Subject: seabed microprofiler for our ROV dives

We are a marine microbiology institute and need a small benthic lander: a microprofiler that an ROV sets on soft mud, starts and leaves standing. It steps fine glass sensors into the sediment and logs at each level. We expect to need three a year.

Each carries eleven sensors (four oxygen, three pH, two sulphide, one temperature, one resistivity) and a reference electrode. Their glass shafts are 8 mm; our sensor lab will pot heads and plugs to your drawing. All must stand within a 120 mm circle. The resistivity probe finds the surface, so it should lead by at least 20 mm. We want the top 180 mm of mud in steps of 0.1 mm or finer, and every tip at least 75 mm clear of the mud on landing. The full stroke should take no more than 4 minutes. Any sensor must be changeable alone on deck.

It works at 6,000 m, 600 bar and 2 °C, for 34 hours on a charge, and also stands on hot decks. Our cables use wet-mate connectors with 1/2-20 UNF bulkheads.

The ROV's tray takes 550 mm by 600 mm and 900 mm high, without the lifting gear. The limits are 45 kg in air and 250 N in the sea. One manipulator lifts it, so the grip must stay within reach by itself. The arm may lean on the start control with 200 N. The sensor head must stand 200 N from below, and the resistivity probe 10 N, but the instrument must never push itself off the bottom.

Our workshop and its regular suppliers do machining, welding, sheet work, plastics fabrication, printing, casting, composites, coating and circuit boards.

---

**What the mud and the sea ask for**

The sea presses with 60 MPa on anything that holds air. The mud asks for little force but fine steps. The weight limit of 250 N in the sea also limits how hard the sensors may press, because a light instrument lifts itself. On deck the full weight hangs on the structure, so I double it there for knocks.

**Electronics that travel with the sensors**

I could fix the electronics to the cage and move only the sensors. Nine high-impedance signals would then run through leads that flex in seawater over the whole stroke. Instead, the housing itself moves and the sensors plug into its lower cap. One umbilical flexes, carrying only supply, motor, encoder, switch and serial lines. The price is a heavy carriage with its axis 142 mm ahead of the guides.

Twelve ports lie on circles of 47 and 22 mm radius, so the glass fits within 102 mm. The sensors' tips stand 265 mm below the cap, the resistivity probe's 25 mm lower; the reference electrode is shorter and ends 93 mm below the cap. The carriage travels 315 mm. At the bottom the tips are 200 mm below the lower corner sockets, and the sensor nuts still clear the mud by 9 mm.

**A housing for 600 bar**

The housing is 150 mm across with a 104 mm bore, which takes 100 mm boards. The caps' seats, bored to 126 mm, leave the thinnest wall. Without help from the cap, the hoop stress there is 2 × 60 × 75² / (75² − 63²) = 408 MPa. That rules out 6061 aluminium and 316 steel. Titanium grade 5 yields at 830 MPa.

Each cap is 44 mm thick. Its spigot alone bears, on a shoulder in the tube: 748 kN on 3,400 mm² is 220 MPa. The seam under the flange stays 0.5 mm open so that it takes no load. Two O-rings seal each cap, each with a back-up ring on its dry side. Tube and caps are turned, then drilled and tapped on the mill.

A second such housing for the battery, 400 mm long, would weigh π(75² − 52²) × 400 mm³ × 4.43 g/cm³ = 16 kg before its caps, and break the mass limit. So a pressure-tolerant pack sits in oil in a PVC pipe, with a soft bottle as compensator. The motor runs in oil too, in an acetal can with a silicone bladder.

**Guiding an overhung load**

Two ground 20 mm rods of 316 stand 150 mm apart, with the screw midway. Flanged acetal bushes run on them, wetted by the sea. An overhung load jams when friction exceeds half the bush spacing over the overhang. The right rod's bushes are 47 mm apart, which gives 47 / (2 × 142) = 0.17, too near what dirty bushes may show. A horn on the carriage spaces the left pair at 87 mm and raises the limit to 0.31.

With 200 N under the sensors, the moment is 200 × 0.142 = 28 N m. One rod alone would see 36 MPa. The acetal plate that clamps the cylinder has two brackets above it, which share 200 × 110 / 57 = 386 N.

**Fine steps without a brake**

A belt or rack would need a brake to hold the carriage. A Tr16 x 2 screw has a lead angle of 2.4°, so it holds itself, and 0.05 mm is 9° of turn. A sprung two-part nut takes out the backlash.

The gearmotor gives 1.3 N m at 54 rpm. At 21% efficiency that is 2π × 1.3 × 0.21 / 0.002 = 858 N; I rate it at 800 N downward. Upward, the nut's preload leaves about 670 N for a carriage of 160 N. At the current limit the gearhead gives 1.45 N m and the screw about 950 N; the coupling takes 1.7 N m and the thrust bearings 2 kN. The speed is 54 × 2 / 60 = 1.8 mm/s.

**Never lifting off the bottom**

With 800 N available, the drive could raise the whole instrument. Motor current is a poor guard, because screw friction hides the mud's force. So the carriage hangs on the lead nut by four shoulder screws with 4 mm of float. Going down, only its weight in the sea and a 20 N spring (1 N/mm compressed 20 mm) press the sensors in.

At about 100 N the carriage stays behind. A magnet on the nut then sinks past a Hall sensor inside the housing, and at 1.5 mm the controller draws back. I estimate that the cage's front lifts at 140 N. Both figures need a tank test. A glass tip that meets a stone is still lost; the institute has yet to say whether it can accept that.

**A cage that can be mended**

A welded frame would need a jig, and a bent one must go back to the welder. I use 30 x 3 mm tubes of PA6-GF30, sawn, drilled and blind-riveted into printed PA12 sockets. At three a year, printing needs no moulds and gives each corner its gussets. The feet are sockets that sink 20 mm, until the bottom rails' sockets rest on the mud. Feet of 60 mm would grip the mud better, but on ground that holds them up they would leave only 200 − 60 = 140 mm of profile. The gussets end level with the short feet, and the rivets that hold the uprights there sit 10 mm below the rails' axes, where the top corners have them at 50 mm.

The slide hangs from the top side rails and stands on the rear bottom rail. Each hanger's eye is 92 mm inboard of its rail, so its share of the slide's weight, about 160 N, twists the rail with 15 N m; an aluminium crossbar between the hangers takes that. A polyethylene plate braces the slide from behind. It shrinks more than the rods at depth, so its upper end slides on steel sleeves.

**Grip, start and cables**

An 80 mm float holds the lifting loop up: it lifts 1.1 N against 0.35 N of rope. The start button works a reed contact by a magnet, so nothing that moves in it has to be sealed. The umbilical is 440 mm long to its first tie, and the lowest carriage needs 375 mm. Connectors, penetrators, gearmotor, screw set, bearings, seals and cells are bought.

**Putting it together and changing a sensor**

The bottom ring comes first, then the uprights. The slide is bolted to the top ring on the bench and lowered in with it. Battery, cylinder, crossbar and switch follow, then the sensors, inner ones first, and at the end the cables and the bridle. Each sensor sits in its own oil-filled holder under a nut with a 19 mm hexagon. A tubular spanner slides over the glass, so one sensor can be changed alone. The sensor lab still needs a drawing of the heads and plugs.

**Check against the brief**

- **Size:** met; 473 x 544 x 750 mm of 550 x 600 x 900 mm, over rope hitches, foot plate and start button, without the lifting gear.
- **Mass:** to be weighed. The estimate is 33 kg without oil; the thick housing may bring it to 37 kg, against 45 kg.
- **Weight in the sea:** about 190 N estimated, to be weighed.
- **Depth rating:** to be proved at 750 bar. The ports' mouths and the seats' edges are the places to watch.
- **Cold depths and hot decks:** to be tested. The side plate can slide, and disc springs keep the acetal clamp tight as it shrinks and grows.
- **Profile depth:** met where the feet sink fully, 200 mm for 180 mm. On ground that holds them up, 200 − 20 = 180 mm leaves nothing for tolerances, so the lower limit switch must move down.
- **Landing clearance:** met; 115 mm, and 90 mm under the leading probe, for 75 mm.
- **Sensor circle and probe lead:** met, 102 mm of 120 mm and 25 mm for 20 mm.
- **Steps:** 0.05 mm by design, to be tested under load.
- **Full stroke:** 315 / 1.8 = 175 s of 240 s at rated speed; not shown until the motor's drag in cold oil is measured.
- **Endurance:** logging takes 0.1 A × 34 h = 3.4 Ah of 15 Ah. The rest runs the motor for some 400 strokes; to be tested cold.
- **200 N under the sensor head:** to be tested. The rods see only 36 MPa; the acetal clamp and its brackets are the parts to watch.
- **10 N on the resistivity probe:** missed. With the tip free, the last 39 mm of glass, taken as 1 mm thick, buckle at π² × 70,000 × 0.049 / (4 × 39²) = 5.6 N. They must be drawn shorter or thicker.
- **No lift-off:** to be tested in the tank. With a dead Hall sensor the drive could lift the cage after 4 mm of float, so an independent cut-out must be added.
- **200 N on the start control:** to be tested. It twists the front rail by 200 × 65 mm = 13 N m. The nearer end rivet takes about 700 N, or 44 MPa on the printed socket, close to what PA12 stands. This joint is a weak spot, and needs a second rivet in each end socket before release.
- **Single sensor change:** met only with the carriage at the top and the cage on blocks 150 mm high. The spanner is 250 mm long and must pass under the glass, but on the short feet the resistivity probe ends 90 + 20 = 110 mm above the deck. The blocks make that 260 mm, but aren't in the model yet.
- **Lifting loop and connectors:** met; the float lifts three times the rope's weight, and the bulkheads are 1/2-20 UNF.

design.py (build123d, millimetres) builds the pieces and their assembly, and ends with product, the parts list, where each made piece names the folder of its shop programs. Its other words: bodies: what moves as one, the first standing still; joins: how the copies of a body hold; joints: a tree, each at 0 in the pose drawn; holds_by: the pair that keeps a setting, or hand, or load; stops: copies that meet at the end of a range; couples: gears, screws, belts and cables; springs: their two ends; cables: drawn only; order: each copy with the way it comes from, and how far; show: about six seconds of the product at work; digs: goes into the ground; yearly: how many are made in a year; spec: the ratings, loads, sizes and flows of such a product; drives: what moves each axis; tools: tool points with their payload; unit: two parts of one bought reducer or screw. Part 1 of 4:

FILE: design.py
"""Deep-sea sediment microprofiler for ROV use: a tube cage, one vertical lead-screw slide, and a titanium cylinder with eleven microsensors."""

from math import acos, atan2, cos, degrees, hypot, radians, sin

from build123d import *


# ---------------------------------------------------------------- cage
FRAME_W, FRAME_D, FRAME_H = 425, 490, 655  # between tube centres
TUBE_D, TUBE_WALL = 30, 3
SOCKET_D, SOCKET_BORE, SOCKET_L, HUB_D = 40, 30.4, 80, 41
TUBE_STOP, FOOT_FLOOR = 22, 4  # where the tubes end in their sockets
GUSSET, GUSSET_T = 70, 8
SOCKET_RIVET_AT, RIVET_SEAT_R, RIVET_D, RIVET_HOLE = 50, 19.2, 4, 4.1
FOOT_L, FOOT_RIVET_AT = 40, 10
LOW_Z = FOOT_L  # the third socket of each bottom corner is a short foot that sinks into the mud
TOP_Z, MID_Z = LOW_Z + FRAME_H, 352
UPRIGHT_L = TOP_Z - TUBE_STOP - FOOT_FLOOR
TEE_D, TEE_L, TEE_SEAT_R, SADDLE_L, SADDLE_PAD, SADDLE_X = 36, 56, 17.5, 40, 22, (-70, 50)
HANGER_Y, HANGER_RIVET_Y, ARM_W, ARM_T = (-20, 115), (10, 95), 32, 20
ARM_SCREW_AT, ARM_PILOT = 50, (3.2, 16)  # the small screw in each hanger's arm: how far from the eye; its pilot hole
BAR_L, BAR_W, BAR_T, BAR_Y, BAR_Z, SHELF_T = 380, 40, 12, 95, 682, 10
BAR_HOLES = [(x, y) for x in (-176, 176) for y in (-10, 10)]
JUNCTION_X, JUNCTION_SIZE, JUNCTION_HOLES = 100, (70, 40, 26), (-22, 22)
TIE_X, BLACK_TIE_X, SIDE_TIE_Y, SIDE_BLACK_TIE_Y, TIE_W, TIE_T = (-120, -21, 44), (8, 36), (-150, -115), (-85, -45), 4.8, 1.2
LEAD_TIE_X, LEAD_DROP, SMALL_PLUG = (76, 120), 17.4, (8, 10, 12, 24)  # the plug's stem and grip: diameter, length
CORD_D, CORD_DROP, ROPE_D, KNOT = 9, 21, 8, (0, -20, 803)
FLOAT_D, FLOAT_BORE, STRANDS_APART, FLOAT_OVER_KNOT = 80, 9, 30, (5, 0, 190)  # it lifts 1.1 N, and the whole bridle weighs 0.35 N in the sea
ROPE_TIES, ROPE_WAYS = [(-72, -50, -33), (69, 0, -39)], [(-50, -44, -28), (30, 0, -16)]  # from the knot: on the front left leg, and on the rope's tail; the way the rope runs there

# ---------------------------------------------------------------- fixed slide
ROD_D, ROD_PLAY, ROD_X, ROD_SEAT, ROD_THREAD = 20, 0.02, 75, 4, 18  # 20 f6, so that their seats hold the rods closer than the bushes do
FOOT_Z, FOOT_T, FOOT_X, FOOT_Y, FOOT_R = LOW_Z + SADDLE_PAD, 15, (-105, 112), (-24, 275), 10
FOOT_TOP = FOOT_Z + FOOT_T
FOOT_WINDOWS = [(-10, 58, 140, 50), (46, 158, 36, 110)]  # centre and size
FOOT_BUSH_D, JOURNAL_D = 14, 10
HEAD_Z, HEAD_H, HEAD_W, HEAD_FRONT, HEAD_BACK, EAR_W, SLIT = 530, 48, 206, -24, 40, 268, 2
HEAD_TOP = HEAD_Z + HEAD_H
ROD_L = HEAD_TOP - FOOT_TOP + ROD_SEAT
PIVOT_X, PIVOT_Z = 121, 35
HEAD_ROWS, PINCH_X, SPARE_X, PINCH_SINK, PINCH_SINK_D = (12, 34), 95, 45, 5, 11
HEAD_ANODE = (50, 24)
HEAD_BORE, PILOT_BORE, PILOT_H, MOTOR_BORE, MOTOR_SINK = 23, 34, 4, 40, 15
FLANGE_D, FLANGE_T, FLANGE_HOLES = 68, 12, [(x, y) for x in (-22, 22) for y in (-14, 14)]
BEARING_D, BEARING_W, SHIM_T, BOSS_D, BOSS_H = 26, 16, 0.5, 40, 2.5  # two angular contact bearings 7000, the shim under their nut, and the boss that ends their seat
FLANGE_GAP = 0.8  # the flange stands off the crosshead, so its screws (1.5 N m) clamp the outer rings, even of a pair that is 0.5 under width
BEARING_Z = HEAD_Z + PILOT_H - BEARING_W
LEAD_D, LEAD, NUT_D, NUT_L, NUT_FLANGE_D, NUT_FLANGE_T, NUT_CIRCLE = 16, 2, 28, 52, 48, 12, 38  # Tr16 x 2 and its flanged nut
NUT_HALF = 14  # the thread in each of the nut's two halves: at depth it shrinks 0.07 more than the screw, within its 0.3 of play
HUB_Z, OLDHAM_D, OLDHAM_HUB, OLDHAM_DISC, TONGUE = 540, 19, 7, 8, (4, 3)
PLATE_X, PLATE_T, PLATE_BACK, PLATE_NECK, PLATE_KNEE, PLATE_HEEL = 82, 30, 275, 20, 373, 14
PLATE_OUTLINE = [(HEAD_BACK, 0), (PLATE_BACK, 0), (PLATE_BACK, PLATE_HEEL), (HEAD_BACK + PLATE_NECK, PLATE_KNEE), (HEAD_BACK + PLATE_NECK, HEAD_TOP - FOOT_TOP), (HEAD_BACK, HEAD_TOP - FOOT_TOP)]
PLATE_POCKET, POCKET_R, POCKET_DEPTH = [(62, 26), (252, 26), (131, 228), (62, 228)], 9, 22
PLATE_SCREW_Y, PLATE_MID = (60, 140, 215), PLATE_X + PLATE_T / 2
# the polyethylene plate ends 4 shorter than the rods at 2 C and 600 bar, and 1.3 longer on a hot deck, so its neck slides on two sleeves
NECK_SLIDE, NECK_SLEEVE_D, NECK_SLEEVE_BORE, NECK_PLAY = (-2, 5), 9, 6.2, 0.2
REED_X, REED_SIZE, REED_PITCH = 89, (14, 10, 28), 18
CLIP_Z, CLIP_W, CLIP_T, LIMIT_LEAD_D = 378, 9, 1.2, 4  # the clip on the side plate's edge, which holds the upper limit switch's lead

# ---------------------------------------------------------------- motor
GEAR_D, GEAR_L, MOTOR_D, MOTOR_L, SHAFT_D, GEAR_CIRCLE = 32, 43, 26, 50, 6, 26  # 32 mm planetary gearhead face
BASE_D, BASE_T, BASE_FLOOR, BASE_H, BASE_HOLES = 64, 5, 8, 42, [(x, y) for x in (-23, 23) for y in (-15, 15)]
BASE_GROOVE = (36, 2.8, 36.8)  # start, width, root diameter
SEAL_D, SEAL_W, GEAR_SINK = 12, 4, 4
GEAR_Z = HEAD_TOP - MOTOR_SINK + BASE_FLOOR
CAN_D, CAN_L, CAN_TOP, CAN_PORT, CAN_OIL_PORT, CAN_CLAMP_Z = 46, 95, 8, (8, 8), (-6, -12), 607
CAN_BLEED, CAN_PRY = (15, -5), (2, 3, 43.6)  # the bleed screw; a groove for a blade that levers the can off: start, width, root diameter
CAN_Z = HEAD_TOP + BASE_T
PORT_D, PORT_PITCH = 12.7, 1.27  # 1/2-20 UNF port for a wet-mate bulkhead connector
ELBOW_H, ELBOW_REACH, BLADDER_TILT, BLADDER_TURN = 15, 5, 14, -8

# ---------------------------------------------------------------- carriage
LIFT, OVERRUN = (-210, 105), 4  # between the limit switches, and on to the foot plate or the buffer; the tips reach 200 below the bottom rails' sockets
CAR_Z, CAR_W, BLOCK_H, BLOCK_Y, BLOCK_R = 295, 190, 87, (-32, 28), 1
BLOCK_TOP = CAR_Z + BLOCK_H
HORN_H, HORN_X, HORN_R = 110, -52, 12
BUSH_D, BUSH_L, BUSH_FLANGE_D, BUSH_FLANGE_T, BUSH_PRESS, WELL_D, WELL_DEPTH = 26, 24, 31, 4, 0.08, 32, 17
BUSH_EASE, BARB_D, BARB_L, RELIEF_D = 0.2, 26.7, 3, 27  # pressed in, a bush has 0.13 of play on its rod, and 0.16 at depth, which the overhang keeps on one side; its barb snaps into the relief
BUSH_TOPS = (HORN_H, BLOCK_H - WELL_DEPTH)  # the faces that the upper bushes sit on, left and right
RELIEF_Z = [(BUSH_L - 0.2, top - BUSH_L + 0.2) for top in BUSH_TOPS]
# The carriage hangs on the lead nut by four shoulder screws. Going down, only its own weight and the nut spring press the sensors in; against more than that it stays behind, and the nut sinks in its recess
NUT_FLOAT, NUT_PLAY, RECESS_D, RECESS_DEPTH, SPRING_FLOOR, SCREW_WAY = 4, 0.3, 49, 8, 6, 20
SHOULDER_D, SHOULDER_L, SHOULDER_THREAD, SHOULDER_HEAD, SHOULDER_PLAY = 6.5, NUT_FLANGE_T + NUT_FLOAT, 9.5, (10, 4.5), 0.5  # ISO 7379, M5
NUT_Z = BLOCK_TOP - RECESS_DEPTH + NUT_FLOAT
NUT_SPRING = dict(wire=1.6, outer=26, active_coils=4, free_length=45, fitted_length=NUT_Z - NUT_L - CAR_Z - SPRING_FLOOR)
# a finger on the nut carries a magnet to within 2 of the cylinder, where a Hall sensor on the logger board reads it through the wall
FINGER_D, FINGER_L, FINGER_NECK, FINGER_STUD, FINGER_SEAT, FINGER_WAY, TRIP_MAGNET, HALL_AT = 16, 41.5, (10, 12), 10, 23.5, 12, (12, 6), (-7.5, 46)
MAGNET_AT, MAGNET_D, MAGNET_T, BLOCK_ANODE = (88, 21), 6, 2, (20, 70)
REED_REACH = 11  # a limit switch opens this far before the magnet is abreast of it, and stays open to the stop
REED_Z = [CAR_Z + MAGNET_AT[1] + end + side * REED_REACH for end, side in zip(LIFT, (-1, 1))]
BUFFER_TRAVEL, SLEEVE_D, SLEEVE_BORE, SLEEVE_L, LIP_D, LIP_T, COLLAR_D, COLLAR_T = 10, 23, 20.6, 42, 29, 3, 31, 5
KEEPER_SIZE, KEEPER_R, KEEPER_T, KEEPER_HOLES = (40, 56), 4, 3, (-22, 22)
BUFFER_SPRING = dict(wire=2.5, outer=29.5, active_coils=3, free_length=36, fitted_length=SLEEVE_L - LIP_T - KEEPER_T - COLLAR_T)
CYL_Y, CLAMP_FRONT, CLAMP_T = -142, -237, 30
CLAMP_SCREW_Y, CLAMP_SEAT_X, CLAMP_SEAT_D, CLAMP_WAY, CLAMP_BOLT_X, CLAMP_BOLT_SINK, CLAMP_BOLT_SINK_D = -227, 23, 15.5, 31, 42, 14, 14
# The acetal plate's slit opens 1.9 at 2 C and 600 bar, and closes 1.2 on a hot deck. Its screw pulls through disc springs, which go flat after 8:
# set four turns from touching they give 380 N, at depth 530 N (6.7 MPa under the washer), and on deck 280 N at least
DISC_D, DISC_BORE, DISC_T, DISC_FREE, DISCS, DISC_SET = 15, 6.2, 0.7, 1.1, 20, 4
STACK_L = DISCS * DISC_FREE - DISC_SET
DOWEL_X, DOWEL_D, DOWEL_L = -18, 10, 20  # the screw's nut is a cross dowel, put in from below
BRACKET_X, BRACKET_W, BRACKET_T, BRACKET_L, BRACKET_H, BRACKET_HOLE_Y, BRACKET_HOLE_Z = 84, 22, 14, 44, 55, -32, 42
TAB_X, TAB_SIZE, TAB_R, TAB_T, TAB_HOLE = 86, (32, 22), 3, 3, 7
KEY_AT = (69, 5)  # a screw through each tab holds the sensor cap down; both lie behind the axis, so the cylinder fits one way only

# ---------------------------------------------------------------- pressure cylinder
# The housing is of titanium grade 5 (Ti-6Al-4V), which yields at 830 MPa. At the working 600 bar, and at the proof 750, it has
# 200 and 250 MPa in the wall, 280 and 350 at the mouths of the ports, and 330 and 410 at the edges of the caps' seats.
CYL_D, CYL_BORE, CAP_BORE, CYL_L = 150, 104, 126, 155  # the bore, and the seats for the caps at its ends
CAP_GAP = 0.5  # the seam under each cap's flange stays open: the spigot alone bears, on the shoulder in the tube
CAP_T, CAP_SPIGOT, CAP_PLAY, CAP_GROOVES, GROOVE_W, GROOVE_DEPTH = 12, 32, 0.08, (3, 12), 4.7, 2.8  # O-rings 120 x 3.5
BACKUP_T = 1.4  # each of them has a back-up ring on its dry side, which shuts the gap that the sea would press it into
JACK_D, JACK_COUNT, JACK_FIRST = 5, 3, 45  # threads for screws that jack a cap out against its O-rings
CAP_CIRCLE, CAP_SCREWS, CAP_FIRST, CAP_SINK, CAP_SINK_D = 138, 6, 15, 4.2, 7.5
TUBE_Z = CAR_Z + CAP_T + CAP_GAP
LID_Z = TUBE_Z + CYL_L + CAP_GAP
LID_TOP = LID_Z + CAP_T
VENT_AT, VENT_D, VENT_H, VENT_AF, VENT_HEX_H, VENT_THREAD = (-40, -18), 17, 35, 19, 6, 10
VENT_GROOVE = (12, 17, 1.6)  # bore, outside, depth: the sea presses the ring against the inner wall
POSTS_AT, POST_H, POST_AF, LOCK_TIE_Z = [(-29, 0), (30, 19), (-57, 0)], 24, 8, (14, 20)  # the ties of the locking sleeve go round the first post
PORT_RINGS, PORT_WAY = [(47, 8, 22.5), (22, 4, 45)], 5  # radius, count, first angle; the bore for the lead
GLAND_D, GLAND_L, GLAND_SINK, GLAND_GROOVE, GLAND_THREAD = 10, 6, 6.5, (-4, 2, 7.6), 10  # a penetrator's seal land, with its groove for an O-ring 7.5 x 1.5
GLAND_HEAD, GLAND_AF, GLAND_H, PIN_D, PIN_L = 11, 10, 22, 5, 16  # its round head is the holder's pilot, and its hexagon has the socket for the sensor's plug
HOLDER_D, HOLDER_BORE, HOLDER_L, HOLDER_FLANGE_T, HOLDER_EAR, HOLDER_EAR_R, EAR_TURN = 22, 13, 40, 5, 15, 4, -15
BLEED_Z, HOLDER_SIDE, SPOT_D, SPOT_R, BULB_D, BULB_L = 12.5, 24, 9, 10, 12, 13  # the bleed screw and the bulb sit on spot faces; the bulbs pass through the clamp plate
BULB_AF, BULB_HEX_H = 7, 4
NOSE_D, NOSE_L, NOSE_TIP_D, NOSE_TIP_L, GLASS_D, GLASS_HOLE = 16, 12, 14.6, 3, 8, 8.3  # 8 mm glass sensor shaft
HOLDER_RECESS, NOSE_BORE, CAP_NUT_D, CAP_NUT_L, CAP_NUT_DEPTH = (18, 1.15), 11.2, 21, 14.5, 11.5
CAP_NUT_AF, CAP_NUT_HEX_H = 19, 7.5  # for a tubular box spanner, 26 across and 250 long, which slides over the glass and has 35 of room at the inner ports
SENSOR_DROP, SENSOR_L, PROBE_LEAD, PIN_HOLE = 31, 234, 25, 7  # 209 of glass stands out of the nut, for a profile of 200
SENSOR_HEAD_D, SENSOR_HEAD_L, SENSOR_GROOVE = 11.1, 22, (12, 2.6, GLASS_D)  # the potted head stands 1 out of the holder, and the nut clamps it on its shoulder
BOARD_D, BOARD_T, SPACER_R, SPACERS = 100, 1.6, 45, (12, 30, 20)
CAP_INSIDE = CAR_Z + CAP_T + CAP_SPIGOT
BOARD_Z = [CAP_INSIDE + sum(SPACERS[: k + 1]) + k * BOARD_T for k in range(3)]

# ---------------------------------------------------------------- battery, behind the slide
CELL_AT, CELL_D, CELL_WALL, CELL_BORE, CELL_L = (-50, 160), 110, 5.3, 100, 400  # PN10 pipe, bored at its ends for the O-rings
END_D, END_T, END_SPIGOT, END_PLAY, END_GROOVE = 136, 14, 16, 0.3, 6
STAY_R, STAY_L, CELL_SCREW_R, PAD_D, PAD_BORE, PAD_T, PAD_GAP, PAD_SQUEEZE = 61.5, 440, 40, CELL_BORE, 76, 8, 12, 1
CELL_INLET_R, INLET_SPOT, INLET_RISER, CELL_RELIEF, CELL_BLEED = 28, (11, 0.5), (6, 26), (26, 0), (-26, 0)  # oil comes in through the base; gas and air leave through the lid
CELL_TOP = FOOT_TOP + 2 * END_T + CELL_L
PACK_D, PACK_L = 95, CELL_L - 2 * (END_SPIGOT + PAD_T - PAD_SQUEEZE)  # pipe to EN ISO 1452 leaves 96.4 at its thickest and most oval
PACK_Z = FOOT_TOP + END_T + END_SPIGOT + PAD_T - PAD_SQUEEZE
STRAP_Z, STRAP_POST_D, SADDLE_RIVET_X = 412, 20, (-10, 10)
BOTTLE_AT, BOTTLE_D, BOTTLE_H, NECK_D, NECK_RECESS = (52, 72), 58, 113, 24, (29.2, 1.6)
SHELF_Z, SHELF_H, SHELF_X, SHELF_Y, SHELF_TAB, SHELF_SCREW_X, SHELF_ROWS, OIL_WAY_Z = 493, 30, (22, PLATE_X), (30, 100), 101, 93, (9, 21), 19

# ---------------------------------------------------------------- start switch
SWITCH_AT, SWITCH_Z, SWITCH_D, SWITCH_L, SWITCH_NECK_D, SWITCH_NECK_L = (144, -180), 650, 36, 75, 30, 22
SWITCH_SLEEVE_X, SWITCH_ARM_X, SWITCH_ARM_W, SWITCH_RING_D, SWITCH_RIVET_X = (71, 131), 102, 26, 44, (-20, 0, 20)
BUTTON_D, BUTTON_PLAY, BUTTON_L, BUTTON_STEM_D, BUTTON_STEM_L, BUTTON_TRAVEL, BUTTON_WELL = 25, 0.2, 45, 14, 17, 10, 47
BUTTON_GROOVE = (3, 14, 18)  # start, width, root diameter
BUTTON_Z = SWITCH_Z + SWITCH_L - BUTTON_WELL + BUTTON_TRAVEL + BUTTON_STEM_L
BUTTON_SPRING = dict(wire=1.4, outer=21, active_coils=5, free_length=40, fitted_length=BUTTON_TRAVEL + BUTTON_STEM_L)
KEEP_SCREW_Z = BUTTON_Z - SWITCH_Z + BUTTON_GROOVE[0] + 2

# ---------------------------------------------------------------- standard sizes
PITCH = {3: 0.5, 4: 0.7, 5: 0.8, 6: 1, 8: 1.25, 10: 1.5}
CLEAR = {3: 3.4, 4: 4.5, 5: 5.5, 6: 6.6, 8: 9, 10: 11}
HEADS = {3: (5.5, 2.5), 4: (7, 3), 5: (8.5, 4), 6: (10, 5), 8: (13, 6), 10: (16, 8)}  # ISO 4762: head, key
WASHERS = {3: (3.2, 7, 0.5), 6: (6.4, 12, 1.6), 8: (8.4, 16, 1.6), 10: (10.5, 20, 2)}  # ISO 7089
EDGE_BREAK, LASER_BREAK = 0.3, 0.5  # on machined and on laser-cut edges that a hand or a seal meets
UP, DOWN, LEFT, RIGHT, FRONT, BACK = (0, 0, 1), (0, 0, -1), (-1, 0, 0), (1, 0, 0), (0, -1, 0), (0, 1, 0)
ON, UNDER = (Align.CENTER, Align.CENTER, Align.MIN), (Align.CENTER, Align.CENTER, Align.MAX)


def facing(point, way):
    """A place whose z axis points that way."""
    return Location(Plane(point, z_dir=way))


def polar(radius, angle):
    return radius * cos(radians(angle)), radius * sin(radians(angle))


def ring_of(radius, count, first=0):
    return [polar(radius, first + k * 360 / count) for k in range(count)]


def tap_drill(d, pitch=None):
    return round(round((d - (pitch or PITCH[d])) / 0.05 + 0.01) * 0.05, 2)


def drilled_depth(d, depth, pitch=None):
    return depth + 3 * (pitch or PITCH[d])


def hole(d, depth):
    Cylinder(d / 2, depth, align=UNDER, mode=Mode.SUBTRACT)


def tapped(d, depth, pitch=None):
    """A blind thread, and its core hole three pitches deeper."""
    hole(d, depth)
    hole(tap_drill(d, pitch), drilled_depth(d, depth, pitch))


def lead_in(d, size=0.5):
    Cone(d / 2 - 0.5, d / 2 + size, size + 0.5, align=UNDER, mode=Mode.SUBTRACT)


def spin(outline, mode=Mode.ADD):
    """Revolves (radius, z) corners about the z axis."""
    with BuildSketch(Plane.XZ) as section:
        Polygon(*outline, align=None)
    revolve(section.sketch, Axis.Z, mode=mode)


def prism(corners, z0, z1, radius=0, mode=Mode.ADD):
    with BuildSketch(Plane.XY.offset(z0)) as plan:
        Polygon(*corners, align=None)
        if radius:
            fillet(plan.vertices(), radius)
    extrude(plan.sketch, z1 - z0, dir=UP, mode=mode)


def block(xs, ys, zs, mode=Mode.ADD):
    with Locations((sum(xs) / 2, sum(ys) / 2, sum(zs) / 2)):
        Box(xs[1] - xs[0], ys[1] - ys[0], zs[1] - zs[0], mode=mode)


def hexagon(flats, z0, z1, mode=Mode.ADD):
    prism(ring_of(flats / 2 / cos(radians(30)), 6), z0, z1, mode=mode)


def corners_of(xs, ys):
    return [(xs[0], ys[0]), (xs[1], ys[0]), (xs[1], ys[1]), (xs[0], ys[1])]


def groove(start, width, root, outer):
    spin(corners_of((root / 2, outer / 2 + 1), (start, start + width)), Mode.SUBTRACT)


def seal_groove(start, width, root, outer):
    """A groove with its edges broken."""
    r, R, end = root / 2, outer / 2, start + width
    spin([(r, start), (R - EDGE_BREAK, start), (R, start - EDGE_BREAK), (R, end + EDGE_BREAK), (R - EDGE_BREAK, end), (r, end)], Mode.SUBTRACT)


def belt(big, small, apart):
    """The face inside a band round two circles, the small one at +x."""
    angle = degrees(acos((big - small) / apart))
    (ax, ay), (bx, by) = polar(big, angle), polar(small, angle)
    with BuildSketch() as face:
        with BuildLine():
            ThreePointArc((ax, ay), (-big, 0), (ax, -ay))
            Line((ax, -ay), (apart + bx, -by))
            ThreePointArc((apart + bx, -by), (apart + small, 0), (apart + bx, by))
            Line((apart + bx, by), (ax, ay))
        make_face()
    return face.sketch


# ================================================================ cage
SEAT, AT = RIVET_SEAT_R, SOCKET_RIVET_AT
LEG_SEATS, FOOT_LEG_SEATS = [[facing((0, -SEAT, -at), FRONT), facing((-SEAT, 0, -at), LEFT)] for at in (AT, FOOT_RIVET_AT)]
LEG_ENDS = [(LOW_Z, FOOT_LEG_SEATS), (TOP_Z, LEG_SEATS)]
TOP_SEATS = [facing((AT, -SEAT, 0), FRONT), facing((-SEAT, AT, 0), LEFT)]
LOW_SEATS = [facing((AT, 0, SEAT), UP), facing((0, AT, SEAT), UP)]
TEE_SEATS = [facing((-TEE_SEAT_R, 0, 0), LEFT), facing((0, TEE_SEAT_R, 0), BACK), facing((AT, TEE_SEAT_R, 0), BACK)]

# holes in the tubes: place along the tube, side
RAIL_HOLES = {
    "cross": (FRAME_W, []),
    "switch": (FRAME_W, [(SWITCH_ARM_X + x, BACK) for x in SWITCH_RIVET_X]),
    "foot": (FRAME_W, []),
    "battery": (FRAME_W, [(x - CELL_AT[0], FRONT) for x in SADDLE_RIVET_X]),
    "side": (FRAME_D, []),
    "hanger": (FRAME_D, [(y, FRONT) for y in HANGER_RIVET_Y]),
}
UPRIGHT_HOLES = {"front": (LOW_Z - FOOT_RIVET_AT, TOP_Z - AT), "rear": (LOW_Z - FOOT_RIVET_AT, MID_Z, TOP_Z - AT)}


def rivet_seats(places):
    """Spot faces and holes for the blind rivets."""
    with Locations(*places):
        Cylinder(4.6, 4, align=ON, mode=Mode.SUBTRACT)
        hole(RIVET_D + 0.3, 7)


def socket_bores(mouths, depth):
    with Locations(*mouths):
        hole(SOCKET_BORE, depth)
        lead_in(SOCKET_BORE, 1)


def corner_body():
    """Three sockets, along +x, +y and -z, with a gusset between each two."""
    with Locations(*[facing((0, 0, 0), way) for way in (RIGHT, BACK, DOWN)]):
        Cylinder(SOCKET_D / 2, SOCKET_L, align=ON)
    root = SOCKET_D / 2 - 3
    for plane in (Plane.XY, Plane((0, 0, 0), RIGHT, BACK), Plane((0, 0, 0), BACK, LEFT)):
        with BuildSketch(plane) as web:
            Polygon((0, 0), (GUSSET, 0), (GUSSET, root), (root, GUSSET), (0, GUSSET), align=None)
        extrude(web.sketch, GUSSET_T / 2, both=True)


RAIL_MOUTHS = [facing((SOCKET_L, 0, 0), RIGHT), facing((0, SOCKET_L, 0), BACK)]


def make_top_corner():
    with BuildPart() as corner:
        Sphere(HUB_D / 2, rotation=(45, 35, 0))
        corner_body()
        socket_bores([*RAIL_MOUTHS, facing((0, 0, -SOCKET_L), DOWN)], SOCKET_L - TUBE_STOP)
        with Locations(*[facing((0, 0, 0), way) for way in (LEFT, FRONT, UP)]):  # flood ways
            hole(8, TUBE_STOP + 1)
        Sphere(8, rotation=(45, 35, 0), mode=Mode.SUBTRACT)
        rivet_seats(TOP_SEATS + LEG_SEATS)
    return corner.part


def make_bottom_corner():
    with BuildPart() as corner:
        Cylinder(HUB_D / 2, HUB_D, rotation=(0, 0, 225))
        corner_body()
        block((-SOCKET_D, 2 * SOCKET_L), (-SOCKET_D, 2 * SOCKET_L), (-2 * SOCKET_L, -FOOT_L), Mode.SUBTRACT)  # the foot and its gussets end level
        socket_bores(RAIL_MOUTHS, SOCKET_L - TUBE_STOP)
        socket_bores([facing((0, 0, HUB_D / 2), UP)], HUB_D / 2 + FOOT_L - FOOT_FLOOR)
        hole(TUBE_D - 2 * TUBE_WALL, SOCKET_L)  # the uprights flood from below
        rivet_seats(LOW_SEATS + FOOT_LEG_SEATS)
    return corner.part


def make_rail_tee():
    with BuildPart() as tee:
        Cylinder(TEE_D / 2 + 0.5, TEE_L, rotation=(0, 0, 225))
        with Locations(facing((0, 0, 0), RIGHT)):
            Cylinder(TEE_D / 2, SOCKET_L, align=ON)
        socket_bores(RAIL_MOUTHS[:1], SOCKET_L - TUBE_STOP)
        socket_bores([facing((0, 0, TEE_L / 2), UP), facing((0, 0, -TEE_L / 2), DOWN)], TEE_L)
        rivet_seats(TEE_SEATS)
    return tee.part


def rail_holes(kind):
    span, more = RAIL_HOLES[kind]
    return [(AT - span / 2, FRONT), (span / 2 - AT, FRONT), *more]


def rail(kind):
    length = RAIL_HOLES[kind][0] - 2 * TUBE_STOP
    with BuildPart() as tube:
        with BuildSketch(Plane.YZ):
            Circle(TUBE_D / 2)
            Circle(TUBE_D / 2 - TUBE_WALL, mode=Mode.SUBTRACT)
        extrude(amount=length / 2, both=True)
        with Locations(*[facing((x, way[1] * TUBE_D / 2, 0), way) for x, way in rail_holes(kind)]):
            hole(RIVET_HOLE, 2 * TUBE_WALL)
        if kind == "foot":
            with Locations(*[facing((x, -TUBE_D / 2, 0), FRONT) for x in SADDLE_X]):
                hole(CLEAR[6], TUBE_D)
    return tube.part


def upright(kind):
    with BuildPart() as tube:
        with BuildSketch():
            Circle(TUBE_D / 2)
            Circle(TUBE_D / 2 - TUBE_WALL, mode=Mode.SUBTRACT)
        extrude(amount=UPRIGHT_L)
        with Locations(*[facing((way[0] * TUBE_D / 2, way[1] * TUBE_D / 2, z - FOOT_FLOOR), way) for z in UPRIGHT_HOLES[kind] for way in (FRONT, LEFT)]):
            hole(RIVET_HOLE, 2 * TUBE_WALL)
    return tube.part


def make_front_upright():
    return upright("front")


def make_rear_upright():
    return upright("rear")


def make_cross_rail():
    return rail("cross")


def make_switch_rail():
    return rail("switch")


def make_foot_rail():
    return rail("foot")


def make_battery_rail():
    return rail("battery")


def make_side_rail():
    return rail("side")


def make_hanger_rail():
    return rail("hanger")


HANGER_EYE = (PIVOT_X - FRAME_W / 2, HEAD_Z + PIVOT_Z - TOP_Z)
ARM_SCREW = [v * (1 - ARM_SCREW_AT / hypot(*HANGER_EYE)) for v in HANGER_EYE]


def make_right_hanger():
    """A sleeve on the side rail, with the arm that carries the crosshead and a shelf for the crossbar."""
    eye, shelf = HANGER_EYE, BAR_Z - TOP_Z
    with BuildPart() as hanger:
        with BuildSketch(Plane.XZ.offset(-SLIT / 2)):
            SlotCenterPoint((eye[0] / 2, eye[1] / 2), eye, ARM_W)
        extrude(amount=ARM_T)
        fillet(hanger.faces().sort_by(Axis.Y)[0].edges(), 5)
        with Locations(facing((0, HANGER_Y[0], 0), BACK)):
            Cylinder(SOCKET_D / 2, HANGER_Y[1] - HANGER_Y[0], align=ON)
        block((-48, 0), (BAR_Y - BAR_W / 2, BAR_Y + BAR_W / 2), (shelf - SHELF_T, shelf))
        socket_bores([facing((0, HANGER_Y[0], 0), FRONT), facing((0, HANGER_Y[1], 0), BACK)], HANGER_Y[1] - HANGER_Y[0])
        with Locations(facing((eye[0], SLIT / 2, eye[1]), BACK)):
            hole(CLEAR[10], ARM_T)
        with Locations(facing((ARM_SCREW[0], SLIT / 2 - ARM_T, ARM_SCREW[1]), FRONT)):
            hole(*ARM_PILOT)
        with Locations(*[(x - FRAME_W / 2, BAR_Y + y, shelf) for x, y in BAR_HOLES if x > 0]):
            hole(CLEAR[6], SHELF_T)
        rivet_seats([facing((SEAT, y, 0), RIGHT) for y in HANGER_RIVET_Y])
    return hanger.part


def make_left_hanger():
    right = make_right_hanger()
    with BuildPart() as hanger:
        add(right)
        mirror(about=Plane.YZ, mode=Mode.REPLACE)
    return hanger.part


def sleeve_along_x(x0, x1):
    with Locations(facing((x0, 0, 0), RIGHT)):
        Cylinder(SOCKET_D / 2, x1 - x0, align=ON)


def bore_along_x(x0, x1):
    socket_bores([facing((x0, 0, 0), LEFT), facing((x1, 0, 0), RIGHT)], x1 - x0)


def make_foot_saddle():
    with BuildPart() as saddle:
        sleeve_along_x(-SADDLE_L / 2, SADDLE_L / 2)
        block((-SADDLE_L / 2, SADDLE_L / 2), (-15, 15), (0, SADDLE_PAD))
        Cylinder(9, SADDLE_PAD, align=UNDER)
        bore_along_x(-SADDLE_L / 2, SADDLE_L / 2)
        Cylinder(CLEAR[6] / 2, 2 * SADDLE_PAD, mode=Mode.SUBTRACT)
    return saddle.part


STRAP_APART = (CELL_D + STRAP_POST_D) / 2


def make_battery_saddle():
    """A sleeve on the middle rail, with the post that the battery is strapped to."""
    with BuildPart() as saddle:
        sleeve_along_x(-SADDLE_L / 2, SADDLE_L / 2)
        with Locations((0, CELL_AT[1] + STRAP_APART - FRAME_D / 2, -8)):
            Cylinder(STRAP_POST_D / 2, STRAP_Z - MID_Z + 20, align=ON)
        bore_along_x(-SADDLE_L / 2, SADDLE_L / 2)
        rivet_seats([facing((x, SEAT, 0), BACK) for x in SADDLE_RIVET_X])
    return saddle.part


def make_switch_holder():
    """A sleeve on the front rail, with an arm and a ring for the start switch."""
    ring, low = (SWITCH_AT[0] - SWITCH_ARM_X, SWITCH_AT[1] + FRAME_D / 2), SWITCH_Z - TOP_Z
    ends = [x - SWITCH_ARM_X for x in SWITCH_SLEEVE_X]
    with BuildPart() as holder:
        sleeve_along_x(*ends)
        with BuildSketch(Plane.XY.offset(low + 8)):
            SlotCenterPoint((ring[0] / 2, (ring[1] + 6) / 2), ring, SWITCH_ARM_W - 1)
        extrude(amount=SWITCH_NECK_L - 8)
        with Locations((0, 6, low + 8)):
            Cylinder(SWITCH_ARM_W / 2, -low - 8, align=ON)
        with Locations((*ring, low)):
            Cylinder(SWITCH_RING_D / 2, SWITCH_NECK_L, align=ON)
        with Locations((*ring, low + SWITCH_NECK_L)):
            hole(SWITCH_NECK_D + 0.4, SWITCH_NECK_L)
            lead_in(SWITCH_NECK_D + 0.4)
        bore_along_x(*ends)
        rivet_seats([facing((x, SEAT, 0), BACK) for x in SWITCH_RIVET_X])
    return holder.part


def make_crossbar():
    with BuildPart() as bar:
        Box(BAR_L, BAR_W, BAR_T, align=ON)
        with Locations(*[(x, y, BAR_T) for x, y in BAR_HOLES]):
            hole(CLEAR[6], BAR_T)
        with Locations(*[(JUNCTION_X + x, 0, BAR_T) for x in JUNCTION_HOLES]):
            hole(CLEAR[5], BAR_T)
    return bar.part


# ================================================================ fixed slide
RODS = [(-ROD_X, 0), (ROD_X, 0)]
CELL_SCREWS = [(CELL_AT[0] + x, CELL_AT[1] + y) for x, y in ring_of(CELL_SCREW_R, 3)]
FOOT_HOLES = [*[(x, FRAME_D / 2) for x in SADDLE_X], *[(PLATE_MID, y) for y in PLATE_SCREW_Y], *CELL_SCREWS]
FOOT_CUTOUTS = [corners_of((x - w / 2, x + w / 2), (y - h / 2, y + h / 2)) for x, y, w, h in FOOT_WINDOWS]


def make_foot_plate():
    with BuildPart() as plate:
        prism(corners_of(FOOT_X, FOOT_Y), 0, FOOT_T, FOOT_R)
        for window in FOOT_CUTOUTS:
            prism(window, 0, FOOT_T, FOOT_R, Mode.SUBTRACT)
        chamfer(plate.faces().filter_by(Axis.Z).edges(), LASER_BREAK)
        with Locations(*[(x, y, FOOT_T) for x, y in FOOT_HOLES]):
            hole(CLEAR[6], FOOT_T)
        with Locations(*[(x, y, FOOT_T) for x, y in RODS]):
            hole(CLEAR[8], FOOT_T)
            hole(ROD_D, ROD_SEAT)
            lead_in(ROD_D)
        with Locations((0, 0, FOOT_T)):
            hole(FOOT_BUSH_D, FOOT_T)
            lead_in(FOOT_BUSH_D)
    return plate.part


def bush_outline(bore, outer, length, flange_d, flange_t, nose):
    """The flange stands on z = 0 and the shank points down; nose: how far its lead-in drops."""
    r, R = bore / 2, outer / 2
    return [(r, -length), (R - nose, -length), (R, 2.5 * nose - length), (R, 0), (flange_d / 2, 0), (flange_d / 2, flange_t), (r + 0.5, flange_t), (r, flange_t - 0.5)]


FOOT_BUSH = bush_outline(JOURNAL_D + 0.25, FOOT_BUSH_D + BUSH_PRESS, FOOT_T - 1, 18, 2, 0.4)
GUIDE_BUSH = bush_outline(ROD_D + BUSH_EASE, BARB_D, BUSH_L + BARB_L, BUSH_FLANGE_D, BUSH_FLANGE_T, 1)
BUSH_SEAT = (-BUSH_L, BUSH_L, BUSH_D + BUSH_PRESS)  # start, width, diameter


def make_foot_bush():
    """The lead screw's shoulder keeps it from working out."""
    with BuildPart() as bush:
        spin(FOOT_BUSH)
    return bush.part


def make_guide_bush():
    with BuildPart() as bush:
        spin(GUIDE_BUSH)
        groove(*BUSH_SEAT, BARB_D)
    return bush.part


ROD_R = (ROD_D - ROD_PLAY) / 2
ROD_OUTLINE = [(0, 0), (ROD_R - 0.8, 0), (ROD_R, 0.8), (ROD_R, ROD_L - 0.8), (ROD_R - 0.8, ROD_L), (0, ROD_L)]


def make_guide_rod():
    with BuildPart() as rod:
        spin(ROD_OUTLINE)
        with Locations(facing((0, 0, 0), DOWN), facing((0, 0, ROD_L), UP)):
            tapped(8, ROD_THREAD)
    return rod.part


HEAD_OUTLINE = [(-HEAD_W / 2, HEAD_FRONT), (HEAD_W / 2, HEAD_FRONT), (HEAD_W / 2, SLIT / 2), (EAR_W / 2, SLIT / 2), (EAR_W / 2, HEAD_BACK), (-EAR_W / 2, HEAD_BACK), (-EAR_W / 2, SLIT / 2), (-HEAD_W / 2, SLIT / 2)]
HEAD_CORNERS = [(side * width / 2, y) for width, y in ((HEAD_W, HEAD_FRONT), (EAR_W, SLIT / 2), (EAR_W, HEAD_BACK)) for side in (-1, 1)]
PINCH_HOLES = [(x, z) for x in (-PINCH_X, PINCH_X) for z in HEAD_ROWS]
SPARE_HOLES = [(x, z) for x in (-SPARE_X, SPARE_X) for z in HEAD_ROWS]
HEAD_THREADS = dict(flange=12, base=10, anode=12, spare=10, plate=15, pinch=13)


def make_crosshead():
    with BuildPart() as head:
        prism(HEAD_OUTLINE, 0, HEAD_H)
        chamfer(head.faces().filter_by(Axis.Z).edges(), EDGE_BREAK)
        with Locations(*[Location((x, y, 0), (0, 0, 45)) for x, y in HEAD_CORNERS]):
            Box(EDGE_BREAK * 2**0.5, EDGE_BREAK * 2**0.5, HEAD_H, align=ON, mode=Mode.SUBTRACT)
        with Locations(*[(x, y, HEAD_H) for x, y in RODS]):
            hole(ROD_D, HEAD_H)
        with Locations(*[facing((x, y, 0), DOWN) for x, y in RODS]):
            lead_in(ROD_D)
        for xs in ((-HEAD_W / 2, -ROD_X), (ROD_X, HEAD_W / 2)):  # the slits that pinch the rods
            block(xs, (-SLIT / 2, SLIT / 2), (0, HEAD_H), Mode.SUBTRACT)
        with Locations((0, 0, HEAD_H)):
            hole(HEAD_BORE, HEAD_H)
            hole(MOTOR_BORE, MOTOR_SINK + 1)
            lead_in(MOTOR_BORE)
        with Locations(facing((0, 0, 0), DOWN)):
            hole(PILOT_BORE, PILOT_H)
            lead_in(PILOT_BORE)
        with Locations(*[facing((x, y, 0), DOWN) for x, y in FLANGE_HOLES]):
            tapped(5, HEAD_THREADS["flange"])
        with Locations(*[(x, y, HEAD_H) for x, y in BASE_HOLES]):
            tapped(4, HEAD_THREADS["base"])
        with Locations((*HEAD_ANODE, HEAD_H)):
            tapped(6, HEAD_THREADS["anode"])
        with Locations(*[facing((x, HEAD_FRONT, z), FRONT) for x, z in PINCH_HOLES]):
            hole(PINCH_SINK_D, PINCH_SINK)
            lead_in(PINCH_SINK_D, EDGE_BREAK)
            hole(CLEAR[6], -HEAD_FRONT)
            tapped(6, HEAD_THREADS["pinch"] - HEAD_FRONT)
        with Locations(*[facing((x, HEAD_FRONT, z), FRONT) for x, z in SPARE_HOLES]):
            tapped(6, HEAD_THREADS["spare"])
            lead_in(6, EDGE_BREAK)
        with Locations(*[facing((x, HEAD_BACK, PIVOT_Z), BACK) for x in (-PIVOT_X, PIVOT_X)]):
            hole(10, HEAD_BACK)
        with Locations(*[facing((PLATE_MID, HEAD_BACK, z), BACK) for z in HEAD_ROWS]):
            tapped(6, HEAD_THREADS["plate"])
    return head.part


SEAT_FLOOR, SEAT_TOP = PILOT_H - BEARING_W, PILOT_H - FLANGE_GAP
FLANGE_OUTLINE = [(11, -FLANGE_T - BOSS_H), (BOSS_D / 2, -FLANGE_T - BOSS_H), (BOSS_D / 2, -FLANGE_T), (FLANGE_D / 2 - 1, -FLANGE_T),
                  (FLANGE_D / 2, 1 - FLANGE_T), (FLANGE_D / 2, -FLANGE_GAP), (PILOT_BORE / 2 - 0.03, -FLANGE_GAP), (PILOT_BORE / 2 - 0.03, SEAT_TOP - 0.5), (PILOT_BORE / 2 - 0.53, SEAT_TOP),
                  (BEARING_D / 2 + 0.5, SEAT_TOP), (BEARING_D / 2, SEAT_TOP - 0.5), (BEARING_D / 2, SEAT_FLOOR), (11, SEAT_FLOOR)]
FLANGE_SINK = 5.5


def make_bearing_flange():
    with BuildPart() as flange:
        spin(FLANGE_OUTLINE)
        with Locations(*[facing((x, y, -FLANGE_T), DOWN) for x, y in FLANGE_HOLES]):
            hole(CLEAR[5], FLANGE_T)
            hole(9.5, FLANGE_SINK)
    return flange.part


# pilot holes in the side plate's front edge: height, depth in the plate's thickness, diameter
PLATE_PILOTS = [*[(z + dz - FOOT_TOP, REED_X - PLATE_X, 2.2) for z in REED_Z for dz in (-REED_PITCH / 2, REED_PITCH / 2)], *[(SHELF_Z + z - FOOT_TOP, SHELF_SCREW_X - PLATE_X, 3.2) for z in SHELF_ROWS],
                (CLIP_Z - FOOT_TOP, PLATE_T / 2, 2.2)]
PLATE_THREAD, PLATE_PILOT_DEPTH, KNEE_R = 18, 16, 12
NECK_SLOT_W, NECK_SLOTS = NECK_SLEEVE_D + NECK_PLAY, [[HEAD_Z + z + end - FOOT_TOP for end in NECK_SLIDE] for z in HEAD_ROWS]


def make_side_plate():
    """Lies flat: x is the product's y, y its height above the foot plate."""
    with BuildPart() as plate:
        with BuildSketch() as plan:
            Polygon(*PLATE_OUTLINE, align=None)
            fillet(plan.vertices().sort_by_distance((*PLATE_OUTLINE[3], 0))[0], KNEE_R)
        extrude(amount=PLATE_T)
        prism(PLATE_POCKET, PLATE_T - POCKET_DEPTH, PLATE_T, POCKET_R, Mode.SUBTRACT)
        with Locations(*[facing((y, 0, PLATE_T / 2), FRONT) for y in PLATE_SCREW_Y]):
            tapped(6, PLATE_THREAD)
        with BuildSketch(Plane.YZ.offset(HEAD_BACK)), Locations(*[(sum(ends) / 2, PLATE_T / 2) for ends in NECK_SLOTS]):
            SlotCenterToCenter(NECK_SLIDE[1] - NECK_SLIDE[0], NECK_SLOT_W)
        extrude(amount=PLATE_NECK, mode=Mode.SUBTRACT)
        for height, deep, d in PLATE_PILOTS:
            with Locations(facing((HEAD_BACK, height, deep), LEFT)):
                hole(d, PLATE_PILOT_DEPTH)
    return plate.part


NECK_SLEEVE_L = PLATE_NECK + NECK_PLAY
NECK_SLEEVE = [(NECK_SLEEVE_BORE / 2, 0), (NECK_SLEEVE_D / 2 - 0.3, 0), (NECK_SLEEVE_D / 2, 0.3), (NECK_SLEEVE_D / 2, NECK_SLEEVE_L), (NECK_SLEEVE_BORE / 2, NECK_SLEEVE_L)]


def make_neck_sleeve():
    """The screw clamps the sleeve, and leaves the side plate free to slide."""
    with BuildPart() as sleeve:
        spin(NECK_SLEEVE)
    return sleeve.part


# ================================================================ motor
SPIGOT_R, GEAR_BORE_R = MOTOR_BORE / 2 - 0.04, GEAR_D / 2 + 0.05
BASE_OUTLINE = [(4, SEAL_W - MOTOR_SINK), (SEAL_D / 2, SEAL_W - MOTOR_SINK), (SEAL_D / 2, 0.5 - MOTOR_SINK), (SEAL_D / 2 + 0.5, -MOTOR_SINK), (SPIGOT_R - 0.5, -MOTOR_SINK), (SPIGOT_R, 0.5 - MOTOR_SINK), (SPIGOT_R, 0),
                (BASE_D / 2 - EDGE_BREAK, 0), (BASE_D / 2, EDGE_BREAK), (BASE_D / 2, BASE_T - EDGE_BREAK), (BASE_D / 2 - EDGE_BREAK, BASE_T),
                (SPIGOT_R, BASE_T), (SPIGOT_R, BASE_H - 1), (SPIGOT_R - 0.5, BASE_H), (GEAR_BORE_R + 0.5, BASE_H), (GEAR_BORE_R, BASE_H - 0.5),
                (GEAR_BORE_R, BASE_FLOOR - MOTOR_SINK), (4, BASE_FLOOR - MOTOR_SINK)]
GEAR_HOLES = ring_of(GEAR_CIRCLE / 2, 4, 45)


def make_motor_base():
    with BuildPart() as base:
        spin(BASE_OUTLINE)
        seal_groove(*BASE_GROOVE, MOTOR_BORE)
        with Locations(*[(x, y, BASE_T) for x, y in BASE_HOLES]):
            hole(CLEAR[4], BASE_T)
        with Locations(*[facing((x, y, -MOTOR_SINK), DOWN) for x, y in GEAR_HOLES]):
            hole(CLEAR[3], BASE_FLOOR)
            hole(7.5, GEAR_SINK)
    return base.part


CAN_R = SPIGOT_R + 0.04  # a sliding fit, which the hose clamp draws shut
CAN_OUTLINE = [(CAN_R, 1.5), (CAN_R + 0.6, 0), (CAN_D / 2, 0), (CAN_D / 2, CAN_L - 1), (CAN_D / 2 - 1, CAN_L), (0, CAN_L), (0, CAN_L - CAN_TOP), (CAN_R, CAN_L - CAN_TOP)]


def make_motor_can():
    with BuildPart() as can:
        spin(CAN_OUTLINE)
        groove(*CAN_PRY, CAN_D)
        with Locations((*CAN_PORT, CAN_L)):
            hole(PORT_D, CAN_TOP)
        with Locations((*CAN_OIL_PORT, CAN_L)):
            hole(6, CAN_TOP)
        with Locations((*CAN_BLEED, CAN_L)):
            hole(3, CAN_TOP)
    return can.part


# ================================================================ carriage
NUT_HOLES = ring_of(NUT_CIRCLE / 2, 4, 45)
NUT_BORE, RECESS_FLOOR = NUT_D + NUT_PLAY, BLOCK_H - RECESS_DEPTH
BLOCK_THREADS = dict(nut=11.5, keeper=9, bracket=12.5, anode=11)
BRACKET_Z = CLAMP_T + BRACKET_HOLE_Z
BLOCK_OUTLINE = [(-CAR_W / 2, 0), (CAR_W / 2, 0), (CAR_W / 2, BLOCK_H), (HORN_X, BLOCK_H), (HORN_X, HORN_H), (-CAR_W / 2, HORN_H)]
BLOCK_RADII = [HORN_R if corner == (HORN_X, BLOCK_H) else BLOCK_R for corner in BLOCK_OUTLINE]

def make_carriage_block():
    with BuildPart() as slide:
        with BuildSketch(Plane.XZ.offset(-BLOCK_Y[1])) as side:
            Polygon(*BLOCK_OUTLINE, align=None)
            for corner, radius in zip(BLOCK_OUTLINE, BLOCK_RADII):
                fillet(side.vertices().sort_by_distance((*corner, 0))[0], radius)
        extrude(amount=BLOCK_Y[1] - BLOCK_Y[0])
        chamfer(slide.faces().filter_by(Axis.Y).edges(), EDGE_BREAK)
        with Locations((*RODS[1], BLOCK_H)):
            hole(WELL_D, WELL_DEPTH)
            lead_in(WELL_D)
        for at, top, (low, high) in zip(RODS, BUSH_TOPS, RELIEF_Z):
            with Locations((*at, top)):
                hole(BUSH_D, top)
            with Locations((*at, high)):
                hole(RELIEF_D, high - low)
        with Locations((0, 0, BLOCK_H)):
            hole(SCREW_WAY, BLOCK_H)
            hole(NUT_BORE, BLOCK_H - SPRING_FLOOR)
            hole(RECESS_D, RECESS_DEPTH)
            lead_in(RECESS_D)
        with Locations(facing((0, 0, 0), DOWN)):
            lead_in(SCREW_WAY)
        block((-FINGER_WAY / 2, FINGER_WAY / 2), (BLOCK_Y[0], 0), (RECESS_FLOOR, BLOCK_H), Mode.SUBTRACT)
        with Locations((0, 0, RECESS_FLOOR)):
            lead_in(NUT_BORE)
        with Locations((*RODS[0], HORN_H), *[facing((x, y, 0), DOWN) for x, y in RODS]):
            lead_in(BUSH_D)
        with Locations(*[(x, y, RECESS_FLOOR) for x, y in NUT_HOLES]):
            tapped(5, BLOCK_THREADS["nut"])
        with Locations(*[(ROD_X, y, BLOCK_H) for y in KEEPER_HOLES]):
            tapped(4, BLOCK_THREADS["keeper"])
        with Locations(*[facing((x, BLOCK_Y[1], CLAMP_T / 2), BACK) for x in (-CLAMP_BOLT_X, CLAMP_BOLT_X)]):
            hole(CLEAR[8], BLOCK_Y[1] - BLOCK_Y[0])
            hole(CLAMP_BOLT_SINK_D, CLAMP_BOLT_SINK)
            lead_in(CLAMP_BOLT_SINK_D, EDGE_BREAK)
        with Locations(facing((MAGNET_AT[0], BLOCK_Y[1], MAGNET_AT[1]), BACK)):
            hole(MAGNET_D + 0.1, MAGNET_T)
        with Locations(*[facing((x, BLOCK_Y[0], BRACKET_Z), FRONT) for x in (-BRACKET_X, BRACKET_X)]):
            tapped(6, BLOCK_THREADS["bracket"])
        with Locations(facing((CAR_W / 2, *BLOCK_ANODE), RIGHT)):
            tapped(6, BLOCK_THREADS["anode"])
    return slide.part


SLEEVE_OUTLINE = [(SLEEVE_BORE / 2, 0), (LIP_D / 2, 0), (LIP_D / 2, LIP_T), (SLEEVE_D / 2, LIP_T), (SLEEVE_D / 2, SLEEVE_L - 0.8), (SLEEVE_D / 2 - 0.3, SLEEVE_L), (SLEEVE_BORE / 2, SLEEVE_L)]
COLLAR_R = SLEEVE_D / 2 - 0.035  # pressed onto the sleeve's knurled end
COLLAR_OUTLINE = [(COLLAR_R + 0.3, 0), (COLLAR_D / 2, 0), (COLLAR_D / 2, COLLAR_T - 0.5), (COLLAR_D / 2 - 0.5, COLLAR_T), (COLLAR_R, COLLAR_T), (COLLAR_R, 0.3)]


def make_buffer_sleeve():
    with BuildPart() as sleeve:
        spin(SLEEVE_OUTLINE)
    return sleeve.part


def make_buffer_collar():
    with BuildPart() as collar:
        spin(COLLAR_OUTLINE)
    return collar.part


KEEPER_BORE = SLEEVE_D + 0.5


def make_buffer_keeper():
    with BuildPart() as keeper:
        with BuildSketch():
            RectangleRounded(*KEEPER_SIZE, KEEPER_R)
            Circle(KEEPER_BORE / 2, mode=Mode.SUBTRACT)
            with Locations(*[(0, y) for y in KEEPER_HOLES]):
                Circle(CLEAR[4] / 2, mode=Mode.SUBTRACT)
        extrude(amount=KEEPER_T)
    return keeper.part


def coil(wire, outer, fitted_length, **_):
    with BuildPart() as spring:
        spin(corners_of((outer / 2 - wire, outer / 2), (0, fitted_length)))
    return spring.part


def make_buffer_spring():
    return coil(**BUFFER_SPRING)


def make_nut_spring():
    return coil(**NUT_SPRING)


FINGER_POCKET, FINGER_RELIEF = (TRIP_MAGNET[0] + 0.1, TRIP_MAGNET[1] + 0.5), (-2, 2, 3.9)
FINGER_OUTLINE = [(0, -FINGER_STUD), (1.9, -FINGER_STUD), (2.5, 0.6 - FINGER_STUD), (2.5, 0), (FINGER_NECK[0] / 2, 0), (FINGER_NECK[0] / 2, FINGER_NECK[1]), (FINGER_D / 2 - 0.5, FINGER_NECK[1]),
                  (FINGER_D / 2, FINGER_NECK[1] + 0.5), (FINGER_D / 2, FINGER_L - 0.5), (FINGER_D / 2 - 0.5, FINGER_L), (0, FINGER_L)]


def make_trip_finger():
    """Knurled, and screwed into the rim of the lead nut's flange; the magnet is potted in its end."""
    with BuildPart() as finger:
        spin(FINGER_OUTLINE)
        groove(*FINGER_RELIEF, 5)
        with Locations((0, 0, FINGER_L)):
            hole(*FINGER_POCKET)
    return finger.part


CLAMP_BORE, CLAMP_R, CLAMP_BOLT_THREAD, BRACKET_THREAD = CYL_D + 0.1, 3, 21, 19
DOWEL_HOLE = (DOWEL_D + 0.2, (CLAMP_T + DOWEL_L) / 2)
CLAMP_OUTLINE = corners_of((-CAR_W / 2, CAR_W / 2), (CLAMP_FRONT - CYL_Y, BLOCK_Y[0] - CYL_Y))
BRACKET_FEET = [(x, BLOCK_Y[0] + BRACKET_HOLE_Y - CYL_Y) for x in (-BRACKET_X, BRACKET_X)]


def make_clamp_plate():
    """The origin is on the cylinder's axis. The screw across the slit draws the bore shut."""
    with BuildPart() as plate:
        prism(CLAMP_OUTLINE, 0, CLAMP_T, CLAMP_R)
        with Locations((0, 0, CLAMP_T)):
            hole(CLAMP_BORE, CLAMP_T)
            lead_in(CLAMP_BORE, 1)
        block((-SLIT / 2, SLIT / 2), (CLAMP_FRONT - CYL_Y, 0), (0, CLAMP_T), Mode.SUBTRACT)
        with Locations((-TAB_X, 0, CLAMP_T), (TAB_X, 0, CLAMP_T)):
            hole(CLEAR[6], CLAMP_T)
        with Locations(*[(x, y, CLAMP_T) for x, y in BRACKET_FEET]):
            tapped(6, BRACKET_THREAD)
        with Locations(*[facing((x, BLOCK_Y[0] - CYL_Y, CLAMP_T / 2), BACK) for x in (-CLAMP_BOLT_X, CLAMP_BOLT_X)]):
            tapped(8, CLAMP_BOLT_THREAD)
        with Locations(facing((CAR_W / 2, CLAMP_SCREW_Y - CYL_Y, CLAMP_T / 2), RIGHT)):
            hole(CLAMP_SEAT_D, CAR_W / 2 - CLAMP_SEAT_X)
        with Locations(facing((CLAMP_SEAT_X, CLAMP_SCREW_Y - CYL_Y, CLAMP_T / 2), RIGHT)):
            hole(CLEAR[6], CLAMP_SEAT_X + CLAMP_WAY)
        with Locations(facing((DOWEL_X, CLAMP_SCREW_Y - CYL_Y, 0), DOWN)):
            hole(*DOWEL_HOLE)
    return plate.part


BRACKET_OUTLINE, BRACKET_R = [(0, 0), (0, BRACKET_H), (-BRACKET_T, BRACKET_H), (-BRACKET_T, BRACKET_T), (-BRACKET_L, BRACKET_T), (-BRACKET_L, 0)], 6


def make_bracket():
    """Lies on its side: x is the product's y, y its height."""
    with BuildPart() as bracket:
        with BuildSketch() as plan:
            Polygon(*BRACKET_OUTLINE, align=None)
            fillet(plan.vertices().sort_by_distance((*BRACKET_OUTLINE[3], 0))[0], BRACKET_R)
        extrude(amount=BRACKET_W / 2, both=True)
        with Locations(facing((0, BRACKET_HOLE_Z, 0), RIGHT), facing((BRACKET_HOLE_Y, 0, 0), FRONT)):
            hole(CLEAR[6], BRACKET_T)
    return bracket.part


TAB_KEY = (KEY_AT[0] - TAB_X + TAB_HOLE, KEY_AT[1])


def make_support_tab():
    """Reaches under the cylinder's rim, sets its height and clocks it."""
    with BuildPart() as tab:
        with BuildSketch():
            RectangleRounded(*TAB_SIZE, TAB_R)
            with Locations((TAB_HOLE, 0)):
                Circle(CLEAR[6] / 2, mode=Mode.SUBTRACT)
            with Locations(TAB_KEY):
                Circle(CLEAR[4] / 2, mode=Mode.SUBTRACT)
        extrude(amount=TAB_T)
    return tab.part


# ================================================================ pressure cylinder
CAP_HOLES, TUBE_THREAD = ring_of(CAP_CIRCLE / 2, CAP_SCREWS, CAP_FIRST), 10
JACK_HOLES = ring_of(CAP_CIRCLE / 2, JACK_COUNT, JACK_FIRST)
KEY_HOLES, SEAT_DEPTH = [(side * KEY_AT[0], -KEY_AT[1]) for side in (1, -1)], CAP_SPIGOT - CAP_GAP
TUBE_END = [(CYL_BORE / 2, SEAT_DEPTH + 0.5), (CYL_BORE / 2 + 0.5, SEAT_DEPTH), (CAP_BORE / 2, SEAT_DEPTH), (CAP_BORE / 2, 2), (CAP_BORE / 2 + 0.8, 0), (CYL_D / 2 - 0.5, 0), (CYL_D / 2, 0.5)]
TUBE_OUTLINE = [*TUBE_END, *[(r, CYL_L - z) for r, z in reversed(TUBE_END)]]
# each port: its place, and the turn of its holder, which points the bulb outward
PORTS = [(*polar(r, first + k * 360 / count), first + k * 360 / count + 90) for r, count, first in PORT_RINGS for k in range(count)]
EAR_HOLES = [(x + dx, y + dy) for x, y, turn in PORTS for dx, dy in ring_of(HOLDER_EAR, 2, turn + EAR_TURN)]
SPACER_HOLES = ring_of(SPACER_R, 4)
CAP_THREADS = dict(port=18, ear=6, spacer=7, vent=12, post=10, bulkhead=14)


def make_pressure_tube():
    with BuildPart() as tube:
        spin(TUBE_OUTLINE)
        with Locations(*[(x, y, CYL_L) for x, y in CAP_HOLES], *[facing((x, -y, 0), DOWN) for x, y in CAP_HOLES]):
            tapped(4, TUBE_THREAD)
    return tube.part


def cap_outline(outer, thick, spigot_d, spigot):
    """The flange stands on z = 0 and the spigot points down."""
    R, r = outer / 2, spigot_d / 2
    return [(0, -spigot), (r - 1, -spigot), (r, 1.5 - spigot), (r, 0), (R - 0.5, 0), (R, 0.5), (R, thick - 1), (R - 1, thick), (0, thick)]


CAP_OUTLINE = cap_outline(CYL_D, CAP_T, CAP_BORE - CAP_PLAY, CAP_SPIGOT)
CAP_ROOT = CAP_BORE - 2 * GROOVE_DEPTH
CAP_CUTS = [(-z - GROOVE_W - BACKUP_T, GROOVE_W + BACKUP_T, CAP_ROOT) for z in CAP_GROOVES]


def cap_blank():
    spin(CAP_OUTLINE)
    for cut in CAP_CUTS:
        seal_groove(*cut, CAP_BORE)
    with Locations(*[(x, y, CAP_T) for x, y in CAP_HOLES]):
        hole(CLEAR[4], CAP_T)
        hole(CAP_SINK_D, CAP_SINK)
        lead_in(CAP_SINK_D, EDGE_BREAK)
    with Locations(*[(x, y, CAP_T) for x, y in JACK_HOLES]):
        hole(JACK_D, CAP_T)
        lead_in(JACK_D, EDGE_BREAK)
